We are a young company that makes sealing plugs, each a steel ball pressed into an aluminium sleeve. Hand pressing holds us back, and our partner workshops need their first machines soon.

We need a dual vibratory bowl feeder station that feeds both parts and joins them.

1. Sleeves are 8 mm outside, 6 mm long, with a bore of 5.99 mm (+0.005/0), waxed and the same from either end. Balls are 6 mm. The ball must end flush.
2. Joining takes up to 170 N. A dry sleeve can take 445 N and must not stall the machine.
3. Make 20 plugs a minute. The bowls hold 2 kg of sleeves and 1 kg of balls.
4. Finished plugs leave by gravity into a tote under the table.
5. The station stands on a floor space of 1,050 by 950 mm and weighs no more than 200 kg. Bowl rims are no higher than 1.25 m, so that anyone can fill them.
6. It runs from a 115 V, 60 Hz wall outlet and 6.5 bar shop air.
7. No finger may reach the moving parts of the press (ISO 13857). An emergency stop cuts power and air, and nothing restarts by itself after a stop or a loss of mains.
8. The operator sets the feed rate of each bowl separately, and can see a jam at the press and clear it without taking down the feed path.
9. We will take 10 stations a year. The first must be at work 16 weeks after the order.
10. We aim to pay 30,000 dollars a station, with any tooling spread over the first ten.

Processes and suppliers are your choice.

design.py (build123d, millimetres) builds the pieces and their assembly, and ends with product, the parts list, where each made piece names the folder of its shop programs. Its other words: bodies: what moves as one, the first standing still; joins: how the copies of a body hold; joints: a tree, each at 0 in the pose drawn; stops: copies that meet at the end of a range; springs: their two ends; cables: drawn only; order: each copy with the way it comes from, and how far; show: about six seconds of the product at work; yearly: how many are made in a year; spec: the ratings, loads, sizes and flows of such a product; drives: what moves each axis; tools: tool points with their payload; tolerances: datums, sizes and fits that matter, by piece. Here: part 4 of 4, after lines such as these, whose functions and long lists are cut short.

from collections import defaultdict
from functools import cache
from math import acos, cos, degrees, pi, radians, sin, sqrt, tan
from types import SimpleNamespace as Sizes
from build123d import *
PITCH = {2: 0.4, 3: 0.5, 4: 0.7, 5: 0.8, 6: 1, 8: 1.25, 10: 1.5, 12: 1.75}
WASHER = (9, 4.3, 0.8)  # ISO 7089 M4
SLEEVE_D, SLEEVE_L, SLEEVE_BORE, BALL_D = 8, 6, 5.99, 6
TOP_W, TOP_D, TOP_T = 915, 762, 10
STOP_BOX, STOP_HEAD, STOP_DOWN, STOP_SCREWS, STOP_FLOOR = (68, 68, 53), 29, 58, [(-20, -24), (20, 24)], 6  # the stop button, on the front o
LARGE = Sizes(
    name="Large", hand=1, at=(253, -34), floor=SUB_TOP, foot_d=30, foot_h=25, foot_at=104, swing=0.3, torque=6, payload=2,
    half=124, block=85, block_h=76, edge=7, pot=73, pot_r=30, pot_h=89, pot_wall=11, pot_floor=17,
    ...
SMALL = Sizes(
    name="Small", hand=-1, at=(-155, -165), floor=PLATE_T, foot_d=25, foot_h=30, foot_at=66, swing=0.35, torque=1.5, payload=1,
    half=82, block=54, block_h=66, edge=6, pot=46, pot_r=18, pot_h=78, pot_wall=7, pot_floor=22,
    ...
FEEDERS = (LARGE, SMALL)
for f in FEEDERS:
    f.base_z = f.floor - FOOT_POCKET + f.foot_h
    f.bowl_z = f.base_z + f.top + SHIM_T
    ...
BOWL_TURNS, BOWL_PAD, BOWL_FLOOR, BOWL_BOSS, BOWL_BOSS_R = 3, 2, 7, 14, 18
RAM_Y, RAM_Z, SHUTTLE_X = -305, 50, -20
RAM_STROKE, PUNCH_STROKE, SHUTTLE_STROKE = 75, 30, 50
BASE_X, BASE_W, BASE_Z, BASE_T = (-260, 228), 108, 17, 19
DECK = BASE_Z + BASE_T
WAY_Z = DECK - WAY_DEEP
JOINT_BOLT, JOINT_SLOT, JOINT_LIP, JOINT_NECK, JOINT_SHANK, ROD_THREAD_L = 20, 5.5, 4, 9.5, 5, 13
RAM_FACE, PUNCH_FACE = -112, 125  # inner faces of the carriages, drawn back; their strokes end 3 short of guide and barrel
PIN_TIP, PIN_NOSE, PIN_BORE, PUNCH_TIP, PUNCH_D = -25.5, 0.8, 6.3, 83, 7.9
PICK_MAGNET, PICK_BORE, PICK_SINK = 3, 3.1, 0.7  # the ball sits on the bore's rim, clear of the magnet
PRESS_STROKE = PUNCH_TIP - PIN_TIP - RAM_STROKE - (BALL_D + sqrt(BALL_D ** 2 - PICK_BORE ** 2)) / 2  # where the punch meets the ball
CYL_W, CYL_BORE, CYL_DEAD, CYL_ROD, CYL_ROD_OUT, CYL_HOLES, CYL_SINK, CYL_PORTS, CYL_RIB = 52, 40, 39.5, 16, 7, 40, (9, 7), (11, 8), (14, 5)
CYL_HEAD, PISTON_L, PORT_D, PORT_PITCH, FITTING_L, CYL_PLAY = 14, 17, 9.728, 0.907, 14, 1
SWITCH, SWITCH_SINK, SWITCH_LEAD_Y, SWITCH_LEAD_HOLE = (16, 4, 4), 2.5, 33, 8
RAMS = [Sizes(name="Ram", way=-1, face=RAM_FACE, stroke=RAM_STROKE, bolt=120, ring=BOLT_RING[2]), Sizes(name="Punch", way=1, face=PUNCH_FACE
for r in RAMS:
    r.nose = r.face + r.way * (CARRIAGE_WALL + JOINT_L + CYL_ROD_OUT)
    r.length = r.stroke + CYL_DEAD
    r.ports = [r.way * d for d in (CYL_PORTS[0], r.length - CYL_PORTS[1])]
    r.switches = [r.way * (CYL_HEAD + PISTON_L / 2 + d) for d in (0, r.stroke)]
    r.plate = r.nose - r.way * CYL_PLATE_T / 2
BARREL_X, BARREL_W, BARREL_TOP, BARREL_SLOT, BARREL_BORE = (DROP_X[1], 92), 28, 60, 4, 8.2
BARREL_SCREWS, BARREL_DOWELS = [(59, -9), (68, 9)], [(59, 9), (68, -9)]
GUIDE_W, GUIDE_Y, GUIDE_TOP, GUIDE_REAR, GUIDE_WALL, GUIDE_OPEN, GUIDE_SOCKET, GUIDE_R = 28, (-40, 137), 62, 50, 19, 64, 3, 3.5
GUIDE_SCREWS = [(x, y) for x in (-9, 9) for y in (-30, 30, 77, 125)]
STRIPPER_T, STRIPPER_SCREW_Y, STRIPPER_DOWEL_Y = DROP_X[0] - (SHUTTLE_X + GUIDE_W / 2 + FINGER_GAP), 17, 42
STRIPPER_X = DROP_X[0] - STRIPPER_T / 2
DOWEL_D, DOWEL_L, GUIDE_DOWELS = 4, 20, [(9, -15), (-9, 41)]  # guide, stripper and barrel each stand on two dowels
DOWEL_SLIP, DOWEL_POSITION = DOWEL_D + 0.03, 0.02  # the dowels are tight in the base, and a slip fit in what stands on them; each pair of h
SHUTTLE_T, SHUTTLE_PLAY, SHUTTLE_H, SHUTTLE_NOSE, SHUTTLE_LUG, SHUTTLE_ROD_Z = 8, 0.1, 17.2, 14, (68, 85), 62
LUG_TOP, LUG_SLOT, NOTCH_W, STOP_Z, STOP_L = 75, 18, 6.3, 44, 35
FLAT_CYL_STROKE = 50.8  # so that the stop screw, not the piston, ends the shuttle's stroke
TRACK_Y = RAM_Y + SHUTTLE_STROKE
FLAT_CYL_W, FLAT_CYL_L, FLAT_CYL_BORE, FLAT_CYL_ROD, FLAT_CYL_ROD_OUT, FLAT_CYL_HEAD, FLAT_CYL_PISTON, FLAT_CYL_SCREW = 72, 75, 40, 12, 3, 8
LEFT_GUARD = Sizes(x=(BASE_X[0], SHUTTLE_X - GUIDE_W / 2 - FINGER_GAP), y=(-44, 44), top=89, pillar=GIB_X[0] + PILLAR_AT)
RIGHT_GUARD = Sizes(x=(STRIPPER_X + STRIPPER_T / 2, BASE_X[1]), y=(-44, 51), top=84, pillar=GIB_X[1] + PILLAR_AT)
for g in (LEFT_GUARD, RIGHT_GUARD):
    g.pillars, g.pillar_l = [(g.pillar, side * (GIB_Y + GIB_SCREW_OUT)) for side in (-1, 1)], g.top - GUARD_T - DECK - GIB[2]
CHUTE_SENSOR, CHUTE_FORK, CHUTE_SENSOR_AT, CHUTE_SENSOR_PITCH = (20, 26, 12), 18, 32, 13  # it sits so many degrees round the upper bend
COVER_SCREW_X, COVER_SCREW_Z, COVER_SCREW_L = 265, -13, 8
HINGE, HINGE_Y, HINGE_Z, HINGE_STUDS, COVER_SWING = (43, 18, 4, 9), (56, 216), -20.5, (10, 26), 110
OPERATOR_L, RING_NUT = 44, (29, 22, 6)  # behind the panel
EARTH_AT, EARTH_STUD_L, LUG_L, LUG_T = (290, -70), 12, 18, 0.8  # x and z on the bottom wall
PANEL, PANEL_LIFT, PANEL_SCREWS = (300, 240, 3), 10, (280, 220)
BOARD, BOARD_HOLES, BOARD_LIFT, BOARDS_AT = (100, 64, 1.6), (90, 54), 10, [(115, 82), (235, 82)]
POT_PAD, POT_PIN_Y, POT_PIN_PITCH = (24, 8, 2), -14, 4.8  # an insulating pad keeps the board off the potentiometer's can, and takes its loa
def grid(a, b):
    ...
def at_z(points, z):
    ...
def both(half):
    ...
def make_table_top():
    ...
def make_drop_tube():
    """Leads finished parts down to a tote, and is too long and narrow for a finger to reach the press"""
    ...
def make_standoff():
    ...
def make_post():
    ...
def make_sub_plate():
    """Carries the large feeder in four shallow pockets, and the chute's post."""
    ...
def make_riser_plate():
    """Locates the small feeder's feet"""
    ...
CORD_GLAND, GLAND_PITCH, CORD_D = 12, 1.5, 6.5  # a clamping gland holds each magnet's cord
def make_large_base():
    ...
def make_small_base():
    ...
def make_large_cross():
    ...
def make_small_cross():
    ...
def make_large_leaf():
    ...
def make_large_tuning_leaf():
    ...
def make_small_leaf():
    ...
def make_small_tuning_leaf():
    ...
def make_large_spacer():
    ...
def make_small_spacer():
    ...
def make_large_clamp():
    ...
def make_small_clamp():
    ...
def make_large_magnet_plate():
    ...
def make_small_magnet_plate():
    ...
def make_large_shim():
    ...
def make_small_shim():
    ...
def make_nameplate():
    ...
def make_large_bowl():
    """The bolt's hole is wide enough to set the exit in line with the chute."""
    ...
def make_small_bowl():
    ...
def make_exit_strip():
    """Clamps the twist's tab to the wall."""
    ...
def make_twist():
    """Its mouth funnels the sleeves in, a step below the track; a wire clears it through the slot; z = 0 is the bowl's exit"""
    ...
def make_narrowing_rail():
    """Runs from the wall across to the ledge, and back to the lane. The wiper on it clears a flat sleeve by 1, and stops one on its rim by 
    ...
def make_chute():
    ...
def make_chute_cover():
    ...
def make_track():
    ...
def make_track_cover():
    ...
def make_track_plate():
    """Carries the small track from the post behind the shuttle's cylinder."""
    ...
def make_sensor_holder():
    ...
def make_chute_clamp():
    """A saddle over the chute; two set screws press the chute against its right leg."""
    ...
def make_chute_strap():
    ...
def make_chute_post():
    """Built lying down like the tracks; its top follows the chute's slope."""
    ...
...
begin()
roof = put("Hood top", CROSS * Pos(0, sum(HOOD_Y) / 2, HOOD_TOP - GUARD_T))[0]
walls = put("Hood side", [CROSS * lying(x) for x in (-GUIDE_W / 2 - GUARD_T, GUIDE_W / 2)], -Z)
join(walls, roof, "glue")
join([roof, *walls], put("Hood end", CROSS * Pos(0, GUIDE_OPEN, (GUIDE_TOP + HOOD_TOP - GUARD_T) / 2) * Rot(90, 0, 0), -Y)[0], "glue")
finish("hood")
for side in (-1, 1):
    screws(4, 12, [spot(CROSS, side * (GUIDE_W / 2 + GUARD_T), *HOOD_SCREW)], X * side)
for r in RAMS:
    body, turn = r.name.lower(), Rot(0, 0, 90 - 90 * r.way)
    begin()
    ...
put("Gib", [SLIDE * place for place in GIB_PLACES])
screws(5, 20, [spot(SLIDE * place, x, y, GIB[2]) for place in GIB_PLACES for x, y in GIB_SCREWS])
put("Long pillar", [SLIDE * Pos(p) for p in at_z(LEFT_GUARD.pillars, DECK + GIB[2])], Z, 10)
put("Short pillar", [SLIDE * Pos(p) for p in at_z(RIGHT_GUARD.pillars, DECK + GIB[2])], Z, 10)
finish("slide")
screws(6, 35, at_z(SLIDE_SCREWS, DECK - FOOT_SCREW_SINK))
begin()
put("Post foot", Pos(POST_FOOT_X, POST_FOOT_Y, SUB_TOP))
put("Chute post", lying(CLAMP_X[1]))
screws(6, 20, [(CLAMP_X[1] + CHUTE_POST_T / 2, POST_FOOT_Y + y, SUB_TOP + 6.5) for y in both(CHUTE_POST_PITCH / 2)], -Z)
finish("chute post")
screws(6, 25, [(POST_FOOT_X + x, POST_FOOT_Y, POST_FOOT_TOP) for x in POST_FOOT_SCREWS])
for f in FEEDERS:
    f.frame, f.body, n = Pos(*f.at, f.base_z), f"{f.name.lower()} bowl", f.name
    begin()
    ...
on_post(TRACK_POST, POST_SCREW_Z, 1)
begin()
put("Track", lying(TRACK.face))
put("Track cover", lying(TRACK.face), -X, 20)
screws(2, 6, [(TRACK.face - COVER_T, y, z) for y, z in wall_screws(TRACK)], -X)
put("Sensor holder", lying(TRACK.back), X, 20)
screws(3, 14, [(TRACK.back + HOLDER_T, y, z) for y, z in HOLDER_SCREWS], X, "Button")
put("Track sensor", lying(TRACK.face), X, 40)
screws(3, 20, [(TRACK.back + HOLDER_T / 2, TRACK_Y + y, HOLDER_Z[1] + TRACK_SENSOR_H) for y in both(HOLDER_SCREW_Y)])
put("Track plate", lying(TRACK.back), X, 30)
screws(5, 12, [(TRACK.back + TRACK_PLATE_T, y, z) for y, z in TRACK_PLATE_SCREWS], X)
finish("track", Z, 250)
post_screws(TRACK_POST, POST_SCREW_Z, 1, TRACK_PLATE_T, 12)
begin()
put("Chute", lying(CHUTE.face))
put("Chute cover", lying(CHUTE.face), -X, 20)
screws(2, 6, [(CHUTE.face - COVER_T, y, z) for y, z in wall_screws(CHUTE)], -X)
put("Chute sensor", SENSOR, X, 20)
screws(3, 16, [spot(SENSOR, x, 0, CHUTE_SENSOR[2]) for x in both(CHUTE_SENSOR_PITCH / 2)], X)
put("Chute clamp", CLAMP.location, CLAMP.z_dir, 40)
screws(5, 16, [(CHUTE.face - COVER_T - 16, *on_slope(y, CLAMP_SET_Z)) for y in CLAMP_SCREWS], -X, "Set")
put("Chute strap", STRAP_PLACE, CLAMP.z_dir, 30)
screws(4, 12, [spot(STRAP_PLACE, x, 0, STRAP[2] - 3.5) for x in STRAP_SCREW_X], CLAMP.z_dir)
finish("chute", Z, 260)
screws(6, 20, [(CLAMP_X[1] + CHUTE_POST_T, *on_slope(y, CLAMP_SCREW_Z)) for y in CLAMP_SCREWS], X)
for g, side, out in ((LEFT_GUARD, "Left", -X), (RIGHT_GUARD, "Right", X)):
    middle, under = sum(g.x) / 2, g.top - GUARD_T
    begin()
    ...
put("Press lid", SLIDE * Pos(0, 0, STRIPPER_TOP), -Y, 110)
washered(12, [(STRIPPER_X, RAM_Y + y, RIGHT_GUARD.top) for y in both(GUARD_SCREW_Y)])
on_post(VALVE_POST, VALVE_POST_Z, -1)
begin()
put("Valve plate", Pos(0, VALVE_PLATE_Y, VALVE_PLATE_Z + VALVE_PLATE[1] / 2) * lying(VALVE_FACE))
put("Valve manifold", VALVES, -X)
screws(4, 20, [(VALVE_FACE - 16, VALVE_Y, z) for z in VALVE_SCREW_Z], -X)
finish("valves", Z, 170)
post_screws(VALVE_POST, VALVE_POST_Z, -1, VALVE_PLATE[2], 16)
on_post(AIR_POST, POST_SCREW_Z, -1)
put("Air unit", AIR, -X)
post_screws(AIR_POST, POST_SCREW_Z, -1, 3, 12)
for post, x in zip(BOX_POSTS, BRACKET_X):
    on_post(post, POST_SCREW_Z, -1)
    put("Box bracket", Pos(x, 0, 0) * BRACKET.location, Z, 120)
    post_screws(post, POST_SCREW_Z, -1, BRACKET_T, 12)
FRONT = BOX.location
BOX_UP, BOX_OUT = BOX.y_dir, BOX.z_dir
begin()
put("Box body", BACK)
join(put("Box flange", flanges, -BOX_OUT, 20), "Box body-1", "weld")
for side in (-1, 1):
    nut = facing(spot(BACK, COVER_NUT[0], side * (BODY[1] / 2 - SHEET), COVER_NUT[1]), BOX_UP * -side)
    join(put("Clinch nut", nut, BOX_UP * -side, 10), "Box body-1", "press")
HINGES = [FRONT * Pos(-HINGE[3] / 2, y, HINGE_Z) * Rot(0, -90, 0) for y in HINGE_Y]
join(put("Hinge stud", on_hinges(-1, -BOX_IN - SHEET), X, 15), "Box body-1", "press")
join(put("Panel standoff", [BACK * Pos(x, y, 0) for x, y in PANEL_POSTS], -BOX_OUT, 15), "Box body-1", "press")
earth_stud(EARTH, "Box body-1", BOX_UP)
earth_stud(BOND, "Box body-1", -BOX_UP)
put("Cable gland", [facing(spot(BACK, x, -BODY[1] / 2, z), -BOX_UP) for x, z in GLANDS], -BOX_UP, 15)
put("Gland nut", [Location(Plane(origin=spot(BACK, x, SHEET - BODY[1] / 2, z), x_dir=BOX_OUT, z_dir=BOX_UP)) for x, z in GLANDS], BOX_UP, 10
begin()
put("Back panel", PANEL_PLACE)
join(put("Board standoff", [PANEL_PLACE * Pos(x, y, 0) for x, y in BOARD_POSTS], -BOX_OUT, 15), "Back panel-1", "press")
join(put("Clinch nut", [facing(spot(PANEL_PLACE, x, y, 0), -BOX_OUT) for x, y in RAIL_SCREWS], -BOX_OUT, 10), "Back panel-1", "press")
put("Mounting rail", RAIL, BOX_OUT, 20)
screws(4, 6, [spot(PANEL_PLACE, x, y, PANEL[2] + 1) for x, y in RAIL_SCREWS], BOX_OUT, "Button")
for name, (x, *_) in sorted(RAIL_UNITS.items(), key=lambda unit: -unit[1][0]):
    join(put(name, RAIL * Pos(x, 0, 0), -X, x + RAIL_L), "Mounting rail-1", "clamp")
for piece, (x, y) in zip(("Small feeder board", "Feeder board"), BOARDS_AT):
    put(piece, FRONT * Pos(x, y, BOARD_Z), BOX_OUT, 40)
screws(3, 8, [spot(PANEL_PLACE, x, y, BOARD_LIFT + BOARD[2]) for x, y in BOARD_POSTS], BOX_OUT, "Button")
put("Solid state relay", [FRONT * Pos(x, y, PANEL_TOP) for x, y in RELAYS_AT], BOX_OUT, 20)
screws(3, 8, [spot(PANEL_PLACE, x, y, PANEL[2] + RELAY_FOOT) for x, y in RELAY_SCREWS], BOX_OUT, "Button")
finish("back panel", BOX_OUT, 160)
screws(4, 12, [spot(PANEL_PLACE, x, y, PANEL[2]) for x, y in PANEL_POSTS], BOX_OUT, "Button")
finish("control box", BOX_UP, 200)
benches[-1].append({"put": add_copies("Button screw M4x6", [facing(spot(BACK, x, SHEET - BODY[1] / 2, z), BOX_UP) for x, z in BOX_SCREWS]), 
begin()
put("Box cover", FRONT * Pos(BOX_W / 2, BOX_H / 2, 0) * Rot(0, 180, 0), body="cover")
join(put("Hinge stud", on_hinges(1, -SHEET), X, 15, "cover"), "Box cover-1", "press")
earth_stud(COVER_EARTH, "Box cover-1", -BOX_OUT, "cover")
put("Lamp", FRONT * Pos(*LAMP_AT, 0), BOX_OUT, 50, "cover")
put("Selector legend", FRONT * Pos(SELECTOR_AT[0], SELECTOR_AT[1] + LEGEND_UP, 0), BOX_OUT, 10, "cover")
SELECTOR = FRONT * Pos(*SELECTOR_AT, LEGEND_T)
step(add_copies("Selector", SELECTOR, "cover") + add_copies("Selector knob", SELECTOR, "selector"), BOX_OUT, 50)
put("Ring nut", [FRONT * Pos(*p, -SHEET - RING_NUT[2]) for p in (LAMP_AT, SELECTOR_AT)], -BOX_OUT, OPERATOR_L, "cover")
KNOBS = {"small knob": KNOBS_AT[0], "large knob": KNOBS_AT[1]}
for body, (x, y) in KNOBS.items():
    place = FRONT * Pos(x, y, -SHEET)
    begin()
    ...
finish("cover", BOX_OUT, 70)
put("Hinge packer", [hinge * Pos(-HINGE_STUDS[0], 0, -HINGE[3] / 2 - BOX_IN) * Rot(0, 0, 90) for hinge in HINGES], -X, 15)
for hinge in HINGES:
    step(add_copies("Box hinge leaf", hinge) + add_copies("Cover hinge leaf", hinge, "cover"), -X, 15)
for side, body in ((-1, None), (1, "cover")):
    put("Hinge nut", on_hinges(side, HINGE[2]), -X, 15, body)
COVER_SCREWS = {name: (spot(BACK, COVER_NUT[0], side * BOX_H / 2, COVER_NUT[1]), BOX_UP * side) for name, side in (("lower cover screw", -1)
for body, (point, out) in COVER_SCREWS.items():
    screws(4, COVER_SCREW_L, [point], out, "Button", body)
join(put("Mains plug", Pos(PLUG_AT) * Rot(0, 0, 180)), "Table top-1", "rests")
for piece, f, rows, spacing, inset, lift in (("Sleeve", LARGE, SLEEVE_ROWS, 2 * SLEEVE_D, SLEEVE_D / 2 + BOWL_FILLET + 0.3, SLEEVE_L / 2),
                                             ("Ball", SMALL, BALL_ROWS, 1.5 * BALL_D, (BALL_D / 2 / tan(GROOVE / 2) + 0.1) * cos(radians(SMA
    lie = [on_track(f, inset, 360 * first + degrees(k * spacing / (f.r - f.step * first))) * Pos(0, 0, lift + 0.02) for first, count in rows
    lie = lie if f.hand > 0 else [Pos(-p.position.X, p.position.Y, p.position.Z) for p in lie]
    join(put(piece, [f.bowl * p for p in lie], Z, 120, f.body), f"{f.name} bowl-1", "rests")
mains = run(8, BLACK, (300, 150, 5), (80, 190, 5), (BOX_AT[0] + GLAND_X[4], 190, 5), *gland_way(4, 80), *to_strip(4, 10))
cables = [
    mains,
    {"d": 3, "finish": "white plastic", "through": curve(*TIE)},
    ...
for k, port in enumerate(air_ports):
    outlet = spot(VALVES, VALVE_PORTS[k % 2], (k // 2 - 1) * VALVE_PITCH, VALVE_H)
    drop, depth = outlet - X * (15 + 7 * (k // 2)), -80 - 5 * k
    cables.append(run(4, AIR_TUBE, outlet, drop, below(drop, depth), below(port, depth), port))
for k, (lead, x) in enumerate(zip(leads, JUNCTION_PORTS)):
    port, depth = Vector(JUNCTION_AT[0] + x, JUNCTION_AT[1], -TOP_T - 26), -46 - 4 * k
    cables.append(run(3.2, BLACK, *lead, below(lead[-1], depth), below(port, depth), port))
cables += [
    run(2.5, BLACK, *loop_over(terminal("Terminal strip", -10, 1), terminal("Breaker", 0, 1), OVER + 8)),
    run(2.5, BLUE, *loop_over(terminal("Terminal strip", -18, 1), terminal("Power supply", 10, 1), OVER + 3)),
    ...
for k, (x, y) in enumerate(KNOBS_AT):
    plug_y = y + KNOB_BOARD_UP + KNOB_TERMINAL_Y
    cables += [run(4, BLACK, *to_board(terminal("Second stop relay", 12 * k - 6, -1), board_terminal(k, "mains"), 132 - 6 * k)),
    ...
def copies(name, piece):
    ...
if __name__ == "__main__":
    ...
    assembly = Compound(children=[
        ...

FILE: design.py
        *copies("Table top", make_table_top()),  # Table top
        *copies("Drop tube", make_drop_tube()),  # Drop tube
        *copies("Top screw", make_top_screw()),  # Top screw
        *copies("Lock washer", make_ring(8, 4.3, LUG_T)),  # Lock washer
        *copies("Earth lug", make_earth_lug()),  # Earth lug
        *copies("Button screw M4x8", make_button_screw(4, 8)),  # Button screw M4x8
        *copies("Post", make_post()),  # Post
        *copies("Cap screw M8x30", make_cap_screw(8, 30)),  # Cap screw M8x30
        *copies("Junction box", make_junction_box()),  # Junction box
        *copies("Cap screw M4x25", make_cap_screw(4, 25)),  # Cap screw M4x25
        *copies("Standoff", make_standoff()),  # Standoff
        *copies("Sub plate", make_sub_plate()),  # Sub plate
        *copies("Cap screw M5x40", make_cap_screw(5, 40)),  # Cap screw M5x40
        *copies("Riser plate", make_riser_plate()),  # Riser plate
        *copies("Cap screw M6x12", make_cap_screw(6, 12)),  # Cap screw M6x12
        *copies("Slide foot", make_slide_foot()),  # Slide foot
        *copies("Cross foot", make_cross_foot()),  # Cross foot
        *copies("Slide base", make_slide_base()),  # Slide base
        *copies("Dowel", make_pin(DOWEL_D, DOWEL_L)),  # Dowel
        *copies("Stripper", make_stripper()),  # Stripper
        *copies("Cap screw M5x50", make_cap_screw(5, 50)),  # Cap screw M5x50
        *copies("Barrel", make_barrel()),  # Barrel
        *copies("Cap screw M4x40", make_cap_screw(4, 40)),  # Cap screw M4x40
        *copies("Shuttle cylinder", make_flat_cylinder()),  # Shuttle cylinder
        *copies("Shuttle rod", make_flat_cylinder_rod()),  # Shuttle rod
        *copies("Rod bolt", make_hex_bolt(8, JOINT_BOLT)),  # Rod bolt
        *copies("Lock nut M8", make_thin_nut(8)),  # Lock nut M8
        *copies("Shuttle", make_shuttle()),  # Shuttle
        *copies("Cylinder switch", make_box(SWITCH, 0.4)),  # Cylinder switch
        *copies("Cross plate", make_cross_plate()),  # Cross plate
        *copies("Cap screw M6x30", make_cap_screw(6, 30)),  # Cap screw M6x30
        *copies("Shuttle guide", make_shuttle_guide()),  # Shuttle guide
        *copies("Set screw M6x35", make_set_screw(6, 35)),  # Set screw M6x35
        *copies("Lock nut M6", make_thin_nut(6)),  # Lock nut M6
        *copies("Cap screw M5x25", make_cap_screw(5, 25)),  # Cap screw M5x25
        *copies("Hood top", make_hood_top()),  # Hood top
        *copies("Hood side", make_hood_side()),  # Hood side
        *copies("Hood end", make_hood_end()),  # Hood end
        *copies("Cap screw M4x12", make_cap_screw(4, 12)),  # Cap screw M4x12
        *copies("Ram cylinder", make_cylinder(RAMS[0])),  # Ram cylinder
        *copies("Ram rod", make_cylinder_rod(RAMS[0])),  # Ram rod
        *copies("Carriage", make_carriage()),  # Carriage
        *copies("Ram pin", make_ram_pin()),  # Ram pin
        *copies("Pick magnet", make_pick_magnet()),  # Pick magnet
        *copies("Set screw M4x6", make_set_screw(4, 6)),  # Set screw M4x6
        *copies("Cylinder plate", make_cylinder_plate()),  # Cylinder plate
        *copies("Bolt ring", make_bolt_ring()),  # Bolt ring
        *copies("Cap screw M5x120", make_cap_screw(5, 120)),  # Cap screw M5x120
        *copies("Cap screw M5x70", make_cap_screw(5, 70)),  # Cap screw M5x70
        *copies("Air fitting", make_fitting()),  # Air fitting
        *copies("Punch cylinder", make_cylinder(RAMS[1])),  # Punch cylinder
        *copies("Punch rod", make_cylinder_rod(RAMS[1])),  # Punch rod
        *copies("Punch", make_punch()),  # Punch
        *copies("Gib", make_gib()),  # Gib
        *copies("Cap screw M5x20", make_cap_screw(5, 20)),  # Cap screw M5x20
        *copies("Cap screw M6x35", make_cap_screw(6, 35)),  # Cap screw M6x35
        *copies("Long pillar", make_pillar(LEFT_GUARD.pillar_l)),  # Long pillar
        *copies("Short pillar", make_pillar(RIGHT_GUARD.pillar_l)),  # Short pillar
        *copies("Washer", make_ring(*WASHER)),  # Washer
        *copies("Press lid", make_press_lid()),  # Press lid
        *copies("Left guard top", make_left_guard_top()),  # Left guard top
        *copies("Left guard side", make_left_guard_side()),  # Left guard side
        *copies("Left guard end", make_left_guard_end()),  # Left guard end
        *copies("Guard lintel", make_guard_lintel()),  # Guard lintel
        *copies("Right guard top", make_right_guard_top()),  # Right guard top
        *copies("Right guard side", make_right_guard_side()),  # Right guard side
        *copies("Right guard end", make_right_guard_end()),  # Right guard end
        *copies("Button screw M4x12", make_button_screw(4, 12)),  # Button screw M4x12
        *copies("Post foot", make_post_foot()),  # Post foot
        *copies("Chute post", make_chute_post()),  # Chute post
        *copies("Cap screw M6x20", make_cap_screw(6, 20)),  # Cap screw M6x20
        *copies("Cap screw M6x25", make_cap_screw(6, 25)),  # Cap screw M6x25
        *copies("Large base", make_large_base()),  # Large base
        *copies("Set screw M6x30", make_set_screw(6, 30)),  # Set screw M6x30
        *copies("Large magnet plate", make_large_magnet_plate()),  # Large magnet plate
        *copies("Large magnet", make_magnet(LARGE)),  # Large magnet
        *copies("Large armature", make_armature(LARGE)),  # Large armature
        *copies("Cap screw M6x16", make_cap_screw(6, 16)),  # Cap screw M6x16
        *copies("Cord gland", make_gland(CORD_GLAND)),  # Cord gland
        *copies("Pot screw", make_button_screw(5, 10)),  # Pot screw
        *copies("Large cross", make_large_cross()),  # Large cross
        *copies("Large spacer", make_large_spacer()),  # Large spacer
        *copies("Large leaf", make_large_leaf()),  # Large leaf
        *copies("Large tuning leaf", make_large_tuning_leaf()),  # Large tuning leaf
        *copies("Large clamp", make_large_clamp()),  # Large clamp
        *copies("Cap screw M10x25", make_cap_screw(10, 25)),  # Cap screw M10x25
        *copies("Cap screw M10x30", make_cap_screw(10, 30)),  # Cap screw M10x30
        *copies("Large rubber foot", make_rubber_foot(LARGE)),  # Large rubber foot
        *copies("Nameplate", make_nameplate()),  # Nameplate
        *copies("Large shim", make_large_shim()),  # Large shim
        *copies("Large bowl", make_large_bowl()),  # Large bowl
        *copies("Twist", make_twist()),  # Twist
        *copies("Exit strip", make_exit_strip()),  # Exit strip
        *copies("Button screw M3x8", make_button_screw(3, 8)),  # Button screw M3x8
        *copies("Narrowing rail", make_narrowing_rail()),  # Narrowing rail
        *copies("Button screw M3x14", make_button_screw(3, 14)),  # Button screw M3x14
        *copies("Wedge washer M12", make_ring(*LARGE.washer)),  # Wedge washer M12
        *copies("Bowl bolt M12", make_hex_bolt(12, LARGE.bowl_bolt_l)),  # Bowl bolt M12
        *copies("Small base", make_small_base()),  # Small base
        *copies("Set screw M5x30", make_set_screw(5, 30)),  # Set screw M5x30
        *copies("Small magnet plate", make_small_magnet_plate()),  # Small magnet plate
        *copies("Small magnet", make_magnet(SMALL)),  # Small magnet
        *copies("Small armature", make_armature(SMALL)),  # Small armature
        *copies("Cap screw M4x16", make_cap_screw(4, 16)),  # Cap screw M4x16
        *copies("Small cross", make_small_cross()),  # Small cross
        *copies("Small spacer", make_small_spacer()),  # Small spacer
        *copies("Small leaf", make_small_leaf()),  # Small leaf
        *copies("Small tuning leaf", make_small_tuning_leaf()),  # Small tuning leaf
        *copies("Small clamp", make_small_clamp()),  # Small clamp
        *copies("Cap screw M8x20", make_cap_screw(8, 20)),  # Cap screw M8x20
        *copies("Cap screw M8x25", make_cap_screw(8, 25)),  # Cap screw M8x25
        *copies("Small rubber foot", make_rubber_foot(SMALL)),  # Small rubber foot
        *copies("Small shim", make_small_shim()),  # Small shim
        *copies("Small bowl", make_small_bowl()),  # Small bowl
        *copies("Wedge washer M10", make_ring(*SMALL.washer)),  # Wedge washer M10
        *copies("Bowl bolt M10", make_hex_bolt(10, SMALL.bowl_bolt_l)),  # Bowl bolt M10
        *copies("T nut", make_t_nut()),  # T nut
        *copies("Track", make_track()),  # Track
        *copies("Track cover", make_track_cover()),  # Track cover
        *copies("Cap screw M2x6", make_cap_screw(2, 6)),  # Cap screw M2x6
        *copies("Sensor holder", make_sensor_holder()),  # Sensor holder
        *copies("Track sensor", make_track_sensor()),  # Track sensor
        *copies("Cap screw M3x20", make_cap_screw(3, 20)),  # Cap screw M3x20
        *copies("Track plate", make_track_plate()),  # Track plate
        *copies("Cap screw M5x12", make_cap_screw(5, 12)),  # Cap screw M5x12
        *copies("Chute", make_chute()),  # Chute
        *copies("Chute cover", make_chute_cover()),  # Chute cover
        *copies("Chute sensor", make_chute_sensor()),  # Chute sensor
        *copies("Cap screw M3x16", make_cap_screw(3, 16)),  # Cap screw M3x16
        *copies("Chute clamp", make_chute_clamp()),  # Chute clamp
        *copies("Set screw M5x16", make_set_screw(5, 16)),  # Set screw M5x16
        *copies("Chute strap", make_chute_strap()),  # Chute strap
        *copies("Valve plate", make_valve_plate()),  # Valve plate
        *copies("Valve manifold", make_valve_manifold()),  # Valve manifold
        *copies("Cap screw M4x20", make_cap_screw(4, 20)),  # Cap screw M4x20
        *copies("Air unit", make_air_unit()),  # Air unit
        *copies("Box bracket", make_box_bracket()),  # Box bracket
        *copies("Box body", make_box_body()),  # Box body
        *copies("Clinch nut", make_clinch_nut()),  # Clinch nut

        *copies("Panel standoff", make_ring(POST_HOLE[4], 4, PANEL_LIFT)),  # Panel standoff
        *copies("Earth stud", make_pin(4, EARTH_STUD_L)),  # Earth stud
        *copies("Earth nut", make_nut()),  # Earth nut
        *copies("Cable gland", make_gland(16)),  # Cable gland
        *copies("Gland nut", make_thin_nut(16)),  # Gland nut
        *copies("Back panel", make_back_panel()),  # Back panel
        *copies("Board standoff", make_ring(POST_HOLE[3], 3, BOARD_LIFT)),  # Board standoff
        *copies("Mounting rail", make_din_rail()),  # Mounting rail
        *copies("Button screw M4x6", make_button_screw(4, 6)),  # Button screw M4x6
        *copies("Terminal strip", make_rail_unit("Terminal strip")),  # Terminal strip
        *copies("Logic controller", make_rail_unit("Logic controller")),  # Logic controller
        *copies("Power supply", make_rail_unit("Power supply")),  # Power supply
        *copies("Stop relay", make_rail_unit("Stop relay")),  # Stop relay
        *copies("Second stop relay", make_rail_unit("Second stop relay")),  # Second stop relay
        *copies("Breaker", make_rail_unit("Breaker")),  # Breaker
        *copies("Feeder board", make_feeder_board()),  # Feeder board
        *copies("Solid state relay", make_solid_state_relay()),  # Solid state relay
        *copies("Small feeder board", make_small_feeder_board()),  # Small feeder board
        *copies("Stop box", make_stop_box()),  # Stop box
        *copies("Stop button", make_stop_button()),  # Stop button
        *copies("Box flange", make_box_flange()),  # Box flange
        *copies("Hinge stud", make_pin(4, EARTH_STUD_L)),  # Hinge stud
        *copies("Hinge packer", make_hinge_packer()),  # Hinge packer
        *copies("Box hinge leaf", make_hinge_leaf(-1)),  # Box hinge leaf
        *copies("Cover hinge leaf", make_hinge_leaf(1)),  # Cover hinge leaf
        *copies("Hinge nut", make_nut()),  # Hinge nut
        *copies("Ring nut", make_ring(*RING_NUT)),  # Ring nut
        *copies("Box cover", make_box_cover()),  # Box cover
        *copies("Lamp", make_lamp()),  # Lamp
        *copies("Selector legend", make_selector_legend()),  # Selector legend
        *copies("Selector", make_selector()),  # Selector
        *copies("Selector knob", make_selector_knob()),  # Selector knob
        *copies("Potentiometer", make_potentiometer()),  # Potentiometer
        *copies("Potentiometer shaft", make_potentiometer_shaft()),  # Potentiometer shaft
        *copies("Insulating pad", make_ring(*POT_PAD)),  # Insulating pad
        *copies("Knob board", make_knob_board()),  # Knob board
        *copies("Knob legend", make_knob_legend()),  # Knob legend
        *copies("Potentiometer nut", make_thin_nut(10)),  # Potentiometer nut
        *copies("Knob", make_knob()),  # Knob
        *copies("Mains plug", make_mains_plug()),  # Mains plug
        *copies("Sleeve", make_sleeve()),  # Sleeve
        *copies("Ball", make_ball()),  # Ball
    ])

STEEL, SHEET_STEEL, ALUMINIUM, IRON, TOOL_STEEL = "mild steel S235", "steel DC01", "aluminium 6061-T6", "cast iron", "tool steel O1"
FRAME_PAINT, TOP_PAINT, BOX_PAINT, WHITE = "#a4aed6 paint", "#989490 paint", "#aab0c4 paint", "#f2f1e8 paint"
MADE = [
    (STEEL, FRAME_PAINT, ["Leg", "Stop leg", "Long rail", "Short rail", "Leg cap"]),
    (STEEL, TOP_PAINT, ["Table top", "Drop tube"]),
    (ALUMINIUM, "#9c9ca0 paint", ["Sub plate", "Riser plate"]),
    ("aluminium 6063-T6", "aluminium", ["Standoff", "Post"]),
    (IRON, WHITE, ["Large base", "Small base"]),
    ("aluminium A356", WHITE, ["Large cross", "Small cross", "Large bowl"]),
    ("aluminium A356", "#0c0c12 paint", ["Small bowl"]),
    ("spring steel", WHITE, ["Large leaf", "Small leaf", "Large tuning leaf", "Small tuning leaf"]),
    (STEEL, WHITE, ["Large clamp", "Small clamp"]),
    (STEEL, "zinc steel", ["Large magnet plate", "Small magnet plate", "Track plate", "Bolt ring"]),
    ("stainless steel 304", "stainless steel", ["Large spacer", "Small spacer", "Large shim", "Small shim", "Exit strip", "Chute cover", "Track cover"]),
    ("PA12", "light grey plastic", ["Narrowing rail", "Twist"]),
    (ALUMINIUM, "aluminium", ["Chute", "Track", "Chute clamp", "Chute strap", "Chute post", "Post foot", "Sensor holder", "Valve plate", "Back panel", "Hinge packer", "Nameplate"]),
    (ALUMINIUM, WHITE, ["Selector legend", "Knob legend"]),
    ("steel C45", "steel", ["Slide base", "Cross plate", "Slide foot", "Cross foot", "Gib", "Stripper", "Cylinder plate"]),
    (IRON, "cast iron", ["Carriage", "Shuttle guide"]),
    (TOOL_STEEL, "steel", ["Shuttle", "Barrel", "Ram pin", "Punch"]),
    ("acrylic", "clear", ["Left guard top", "Left guard side", "Left guard end", "Guard lintel", "Right guard top", "Right guard side", "Right guard end", "Press lid", "Hood top", "Hood side", "Hood end"]),
    (SHEET_STEEL, BOX_PAINT, ["Box body", "Box cover", "Box flange"]),
    (STEEL, BOX_PAINT, ["Box bracket"]),
    ("FR4", "green plastic", ["Feeder board", "Small feeder board", "Knob board"]),
]
pieces = {name: {"folder": name.lower().replace(" ", "_"), "material": material, "finish": finish} for material, finish, names in MADE for name in names}
pieces["Large bowl"]["inside"], pieces["Small bowl"]["inside"] = "polished aluminium", "black rubber"
STANDARD = {"Cap": "ISO4762", "Button": "ISO7380", "Set": "ISO4026"}
pieces |= {name: {"bought": f"{STANDARD[name.split()[0]]} {name.split()[2]}", "finish": "blackened steel"} for name in places if " screw M" in name}
pieces |= {name: {"bought": size} for name, size in {
    "Top screw": "ISO10642 M10x25", "Lock nut M10": "ISO4035 M10", "Lock nut M8": "ISO4035 M8", "Lock nut M6": "ISO4035 M6", "Gland nut": "ISO4035 M16x1.5", "Potentiometer nut": "ISO4035 M10x0.75",
    "Pick magnet": f"MAGNET {PICK_MAGNET}x{PICK_MAGNET}", "Bowl bolt M12": f"ISO4017 M12x{LARGE.bowl_bolt_l}", "Bowl bolt M10": f"ISO4017 M10x{SMALL.bowl_bolt_l}",
    "Rod bolt": f"ISO4017 M8x{JOINT_BOLT}", "Washer": "ISO7089 M4", "Dowel": f"ISO2338 {DOWEL_D}x{DOWEL_L}", "Earth stud": f"STUD M4x{EARTH_STUD_L}", "Earth nut": "ISO4032 M4",
    "Hinge stud": f"STUD M4x{EARTH_STUD_L}", "Hinge nut": "ISO4032 M4",
    "Clinch nut": "CLINCH M4", "Panel standoff": f"STANDOFF M4x{PANEL_LIFT}", "Board standoff": f"STANDOFF M3x{BOARD_LIFT}", "Cable gland": "GLAND M16", "Cord gland": f"GLAND M{CORD_GLAND}"}.items()}
pieces["Pot screw"] = {"bought": "ISO7380 M5x10", "finish": WHITE}


def thread(male, d, start, end, pitch=None):
    return {"male": male, "d": d, "pitch": pitch or PITCH[d], "from": list(start), "to": list(end)}


def bought(name, what, finish, material, grams, *threads, **more):
    pieces[name] = {"bought": what, "finish": finish, "material": material, "grams": grams, **({"threads": list(threads)} if threads else {}), **more}


pieces["Shuttle guide"]["threads"] = [thread(False, 6, (0, GUIDE_Y[0], STOP_Z), (0, GUIDE_Y[0] + GUIDE_WALL, STOP_Z))]
OPERATOR_THREAD = thread(True, 22, (0, 0, 0), (0, 0, -16), 1)
bought("Levelling foot", "levelling foot 50 with M10 stud", "zinc steel", "steel", 150, thread(True, 10, (0, 0, 21), (0, 0, FOOT_STUD)))
bought("T nut", "T-slot nut M6 for 38.1 extrusion", "zinc steel", "steel", 9, thread(False, 6, (0, 0, 3), (0, 0, -4)))
for f, rating, grams, foot_grams, washer_grams in ((LARGE, "115 V 60 Hz 230 VA", (2100, 1180), 45, 9), (SMALL, "115 V 60 Hz 80 VA", (750, 315), 38, 5)):
    what = f"vibrating solenoid actuator: potted E-core magnet with its armature, {rating}, with thermal cut-out and earthed cord"
    bought(f"{f.name} magnet", what, WHITE, "steel", grams[0], *[thread(False, f.magnet_screw, (x, y, 0), (x, y, 12)) for x, y in grid(*f.magnet_at)])
    bought(f"{f.name} armature", what, WHITE, "steel", grams[1], *[thread(False, f.jack, (x, y, f.armature[2]), (x, y, 0)) for x, y in grid(*f.armature_at)])
    bought(f"Wedge washer M{f.bowl_bolt}", f"pair of wedge-locking washers M{f.bowl_bolt}, wide", "zinc steel", "steel", washer_grams)
    bought(f"{f.name} rubber foot", f"rubber buffer {f.foot_d} x {f.foot_h} with M8 stud", "black rubber", "rubber NR", foot_grams, thread(True, 8, (0, 0, 0), (0, 0, 12)))
for r, grams in zip(RAMS, (550, 365)):
    what = f"compact air cylinder CDQ2B40-{r.stroke}D, double acting, bore {CYL_BORE}, stroke {r.stroke}, 10 bar"
    bought(f"{r.name} cylinder", what, "aluminium", "aluminium", grams, *[thread(False, PORT_D, (abs(x), 0, PORT_Z), (abs(x), 0, PORT_Z + 7), PORT_PITCH) for x in r.ports])
    bought(f"{r.name} rod", what, "chrome", "steel", round(80 + 1.6 * r.stroke), thread(False, 8, (-CYL_ROD_OUT, 0, 0), (ROD_THREAD_L - CYL_ROD_OUT, 0, 0)))
for name, g in (("Long pillar", LEFT_GUARD), ("Short pillar", RIGHT_GUARD)):
    bought(name, f"hexagon spacer M4 x {g.pillar_l}, male and female", "zinc steel", "steel", round(0.32 * g.pillar_l), thread(True, 4, (0, 0, 0), (0, 0, -6)), thread(False, 4, (0, 0, g.pillar_l), (0, 0, g.pillar_l - 10)))
what = f"flat air cylinder, double acting, bore {FLAT_CYL_BORE}, stroke {FLAT_CYL_STROKE}, 10 bar, with push-in elbows"
bought("Shuttle cylinder", what, "aluminium", "aluminium", 580, *[thread(False, 6, (y, x, DECK - SHUTTLE_ROD_Z), (y, x, DECK - SHUTTLE_ROD_Z + 14)) for x, y in FLAT_CYL_SCREWS])
bought("Shuttle rod", what, "chrome", "steel", 130, thread(False, 8, (-FLAT_CYL_ROD_OUT, 0, 0), (ROD_THREAD_L - FLAT_CYL_ROD_OUT, 0, 0)))
bought("Cylinder switch", "reed switch for a cylinder's groove, with clamp screw, 24 V", "black plastic", "PA6", 1)
bought("Air fitting", "push-in fitting R 1/8 for 4 mm tube, hexagon socket", "chrome", "brass", 8, thread(True, PORT_D, (0, 0, 0), (0, 0, -5), PORT_PITCH))
bought("Chute sensor", f"fork light barrier, gap {CHUTE_FORK}, 24 V 0.5 W", "white plastic", "ABS", 20)
bought("Track sensor", "fork light barrier, gap 15, 24 V 0.5 W", "black plastic", "ABS", 25)
bought("Junction box", "sensor junction box, eight keyed M8 sockets, 24 V 2 A", "black plastic", "PA6", 110)
bought("Valve manifold", "manifold with three 5/3 exhaust-centre solenoid valves 24 V 1 W, two sandwich regulators and exhaust throttles", "aluminium", "aluminium", 380)
bought("Air unit", "lockable shut-off valve, filter-regulator with gauge, and solenoid dump and soft-start valve 24 V 2 W, 1/4 NPT, 10 bar, on its bracket", "dark grey plastic", "aluminium", 620)
bought("Mounting rail", "top-hat rail TS 35 x 7.5, EN 60715", "zinc steel", "steel", 100)
bought("Breaker", "circuit breaker 115 V 6 A with rail clip", "light grey plastic", "PA6", 110)
for name in ("Stop relay", "Second stop relay"):
    bought(name, "relay with force-guided contacts, four closing and two opening, 115 V 6 A, coil 24 V, in a socket with rail clip", "dark grey plastic", "PA6", 60)
bought("Solid state relay", "solid-state relay 115 V 10 A, random turn-on, input 3 to 15 V", "black plastic", "PBT", 35)
bought("Power supply", "power supply 115 V to 24 V 1.3 A with rail clip", "grey plastic", "PC", 200)
bought("Logic controller", "logic controller 24 V 4 W, 12 inputs and 10 outputs, with rail clip", "dark grey plastic", "PC", 290)
bought("Terminal strip", "terminal strip 115 V 20 A with earth terminals and rail clip", "light grey plastic", "PA6", 90)
bought("Lamp", "pilot lamp 22 mm, green, 24 V 0.5 W", "#0d8a68 plastic", "PC", 22, OPERATOR_THREAD)
bought("Stop button", "emergency stop station: latching button 22 mm in its enclosure, with cable gland", "red plastic", "PA6", 35)
bought("Stop box", pieces["Stop button"]["bought"], "yellow plastic", "PC", 110)
for name in ("Box hinge leaf", "Cover hinge leaf"):
    bought(name, f"torque hinge {HINGE[0]} x {2 * HINGE[1]}, 0.8 N m", "black plastic", "PA6", 8)
bought("Insulating pad", "insulating pad 24 x 2, adhesive on both sides", "white plastic", "PC", 1)
bought("Selector", "selector switch 22 mm, off, on and start, with spring return from start, 115 V 10 A", "chrome", "zinc", 30, OPERATOR_THREAD)
bought("Selector knob", pieces["Selector"]["bought"], "black plastic", "PA6", 8)
bought("Ring nut", "ring nut M22 x 1 for a panel operator", "black plastic", "PA6", 2, thread(False, 22, (0, 0, RING_NUT[2]), (0, 0, 0), 1))
bought("Earth lug", "ring lug M4 for 2.5 mm2", "tin", "copper", 1)
bought("Lock washer", "toothed lock washer M4", "zinc steel", "steel", 0.2)
bought("Potentiometer", "potentiometer 100k 2 W with friction shaft", "zinc steel", "steel", 16, thread(True, 10, (0, 0, 0), (0, 0, 9), 0.75))
bought("Potentiometer shaft", pieces["Potentiometer"]["bought"], "aluminium", "aluminium", 3)
bought("Knob", "fluted push-on knob 26 for a 6 mm knurled shaft", "black plastic", "ABS", 9)
bought("Mains plug", "mains plug NEMA 5-15P, 125 V 15 A", "black rubber", "PVC", 40)
bought("Sleeve", f"sleeve {SLEEVE_D} x {SLEEVE_L}, waxed", "polished aluminium", "aluminium", 0.35, prop=True)
bought("Ball", f"BALL {BALL_D}", "chrome", "steel", 0.9, prop=True)


def world(*point):
    return list(spot(TABLE, *point))


SUPPLY_BAR, SHUTTLE_BAR, PUNCH_BAR = 6.5, 1.4, 5  # the punch has less than the ram, which must not give way


def thrust(bore, bar):
    return round(pi / 4 * bore ** 2 * bar / 10)


# A bowl has no shaft or thread: all eight leaves bend, and guide it along a helix. One of them is named, and all are listed with the frame
joints = [{"name": f.body, "type": "screw", "on": "frame", "moves": f.body, "at": world(*f.at, f.bowl_z), "axis": [0, 0, 1], "pitch": f.lead, "range": [-f.swing, f.swing], "flexes": f"{f.name} leaf-1"} for f in FEEDERS]
UNDONE = 360 * round(COVER_SCREW_L / PITCH[4] + 1)
joints += [{"name": body, "type": "screw", "on": "frame", "moves": body, "at": world(*point), "axis": list(out), "pitch": PITCH[4], "range": [0, UNDONE], "comes_out": True} for body, (point, out) in COVER_SCREWS.items()]
joints += [{"name": "cover", "type": "hinge", "on": "frame", "moves": "cover", "at": world(*HINGES[0].position), "axis": list(-BOX_UP), "range": [0, COVER_SWING],
            "after": {body: UNDONE for body in COVER_SCREWS}, "holds_by": ["Box hinge leaf-1", "Cover hinge leaf-1"]}]
joints += [{"name": "shuttle", "type": "slide", "on": "frame", "moves": "shuttle", "at": world(SHUTTLE_X, TRACK_Y, RAM_Z), "axis": [0, -1, 0], "range": [0, SHUTTLE_STROKE]},
           {"name": "ram", "type": "slide", "on": "frame", "moves": "ram", "at": world(RAM_FACE, RAM_Y, RAM_Z), "axis": [1, 0, 0], "range": [0, RAM_STROKE], "after": {"shuttle": SHUTTLE_STROKE}},
           {"name": "punch", "type": "slide", "on": "frame", "moves": "punch", "at": world(PUNCH_FACE, RAM_Y, RAM_Z), "axis": [-1, 0, 0], "range": [0, PUNCH_STROKE]},
           {"name": "selector", "type": "hinge", "on": "cover", "moves": "selector", "at": world(*SELECTOR.position), "axis": list(BOX_OUT), "range": [0, 90], "holds_by": ["Selector-1", "Selector knob-1"]}]
joints += [{"name": body, "type": "hinge", "on": "cover", "moves": body, "at": world(*spot(FRONT, *at, 0)), "axis": list(BOX_OUT), "range": [-135, 135], "holds_by": [f"Potentiometer-{k}", f"Potentiometer shaft-{k}"]}
           for k, (body, at) in enumerate(KNOBS.items(), 1)]
FREQUENCY = 60
# A magnet pulls straight down, and the leaves turn its pull into torque: rated is the part at 60 Hz, which resonance builds up to the full swing
drives = [{"joint": f.body, "by": [f"{f.name} magnet-1", f"{f.name} armature-1"], "rated": f.torque, "peak": 2 * f.torque, "speed": round(2 * pi * FREQUENCY * f.swing)} for f in FEEDERS]
drives += [{"joint": name.lower(), "by": [f"{name} cylinder-1", f"{name} rod-1"], "rated": thrust(bore, bar), "peak": thrust(bore, bar), "speed": speed}
           for name, bore, bar, speed in (("Shuttle", FLAT_CYL_BORE, SHUTTLE_BAR, 200), ("Ram", CYL_BORE, SUPPLY_BAR, 300), ("Punch", CYL_BORE, PUNCH_BAR, 150))]


def shake(way, seconds=0.12, **slides):
    return {"move": {**{f.body: way * f.swing for f in FEEDERS}, **slides}, "seconds": seconds}


def dowelled(face, d, holes, size="H7"):
    """The face that seats and two dowel holes are the datums."""
    return {"general": "ISO 2768-mK", "datums": [list(face), list(holes[0]), list(holes[1])],
            "features": [{"at": list(p), "d": d, "size": size, "position": DOWEL_POSITION} for p in holes]}


tolerances = {"Slide base": dowelled((STRIPPER_X, 0, DECK), DOWEL_D, at_z([p[:2] for p in DOWELS], (BASE_Z + WAY_Z) / 2)),
              "Shuttle guide": dowelled((GUIDE_SCREWS[-1][0], 0, DECK), DOWEL_SLIP, at_z(GUIDE_DOWELS, DECK + DOWEL_L / 4)),
              "Stripper": dowelled((0, 0, DECK), DOWEL_SLIP, [(0, y, DECK + DOWEL_L / 4) for y in both(STRIPPER_DOWEL_Y)]),
              "Barrel": dowelled((sum(BARREL_X) / 2, 0, WAY_Z), DOWEL_SLIP, at_z(BARREL_DOWELS, WAY_Z + DOWEL_L / 4), "H10")}  # the barrel is hardened after reaming

product = {
    "name": "Dual vibratory bowl feeder station",
    "yearly": 10,
    "pieces": pieces,
    "bodies": dict(bodies),
    "joins": joins,
    "tolerances": tolerances,
    "joints": joints,
    "stops": [{"joint": "shuttle", "at": SHUTTLE_STROKE, "between": ["Shuttle-1", f"Set screw M6x{STOP_L}-1"]}],
    "springs": [{"copy": name, "from": ["frame", world(*low)], "to": [f.body, world(*high)]} for f in FEEDERS for name, low, high in f.leaves],
    "drives": drives,
    "tools": [{"on": f"{f.name} bowl-1", "at": world(*f.at, f.bowl_z + BOWL_BOSS), "payload_kg": f.payload} for f in FEEDERS]
    + [{"on": "Shuttle-1", "at": world(SHUTTLE_X, TRACK_Y, RAM_Z), "payload_kg": 0.01}, {"on": "Ram pin-1", "at": world(PIN_TIP, RAM_Y, RAM_Z), "payload_kg": 0.01},
       {"on": "Punch-1", "at": world(PUNCH_TIP, RAM_Y, RAM_Z), "payload_kg": 0.01}],
    # Rails: 115 V 60 Hz, 3.2 A, from plug and cord to the terminal strip, the 6 A breaker and the selector.
    #   Earth, from the terminal strip: to the rail and back panel, to a stud each in box and cover, and along the magnets' cords; from the box to the table.
    #   Every earth point is masked before painting, and has a toothed washer under its lug.
    #   24 V, 1.3 A, from the power supply: controller 0.2 A, stop relays 0.07 A, valves 0.21 A, sensors, lamp and timers 0.15 A.
    #   Air, 6.5 bar, from the filter-regulator and dump valve through a 6 mm tube to the manifold, whose regulators give the shuttle 1.4 bar and the punch 5.
    # Magnets (2 A and 0.7 A, each with a thermal cut-out): both stop relays, feeder board (fuse of 2.5 A or 0.8 A, and a rectifier that blocks the other half wave), 10 A solid-state relay,
    #   terminal strip, black cord through glands 4 and 2; each knob board fires its relay through a grey five-core lead.
    # Cylinders: controller outputs 1 to 6, grey cable through gland 3, a valve with two coils, two 4 mm tubes each. Outputs 7 and 8 feed the knob boards' timers, output 9 the lamp.
    # Six cylinder switches and two light barriers: black leads, junction box, grey cable through gland 1, controller inputs 1 to 8. Input 9 reads an opening contact of each stop relay, in series.
    # The stop relays' coils are wired through the stop button (grey cable, gland 6) and through a holding contact of each, which only the selector's start position bridges.
    #   Output 10 feeds that position. It is on only while input 9 shows that both relays have dropped out, and for half a second after they pull in.
    #   So after a stop or a loss of mains nothing runs until the selector is turned to start.
    # The stop relays, in series, cut both feeder boards, the valves' coils and the dump valve (grey lead from the manifold). Each valve then centres and vents both ends of its cylinder, and the slides stay where they are.
    #   At a start the dump valve lets the air in slowly, and the controller draws punch and ram back before it moves the shuttle.
    "cables": cables,
    "order": benches[0],
    "show": [{"move": {"selector": 90, **{body: 70 for body in KNOBS}}, "seconds": 0.6}, {"light": True, "seconds": 0.1}, {"move": {"selector": 45}, "seconds": 0.15},
             *[shake(way) for way in (1, -1) * 3],
             shake(1, 0.7, shuttle=SHUTTLE_STROKE), shake(-1, 0.8, ram=RAM_STROKE), shake(1, 0.6, punch=PRESS_STROKE),
             shake(-1, 0.7, ram=0), shake(1, 0.3, punch=PUNCH_STROKE), shake(-1, 0.7, punch=0, shuttle=0),
             *[shake(way) for way in (1, -1, 1, -1, 0)]],
    "spec": {"grams": 169000, "volts": 115, "watts": 150, "size": [TOP_W, TOP_D + STOP_BOX[2] + STOP_HEAD, None]},
}
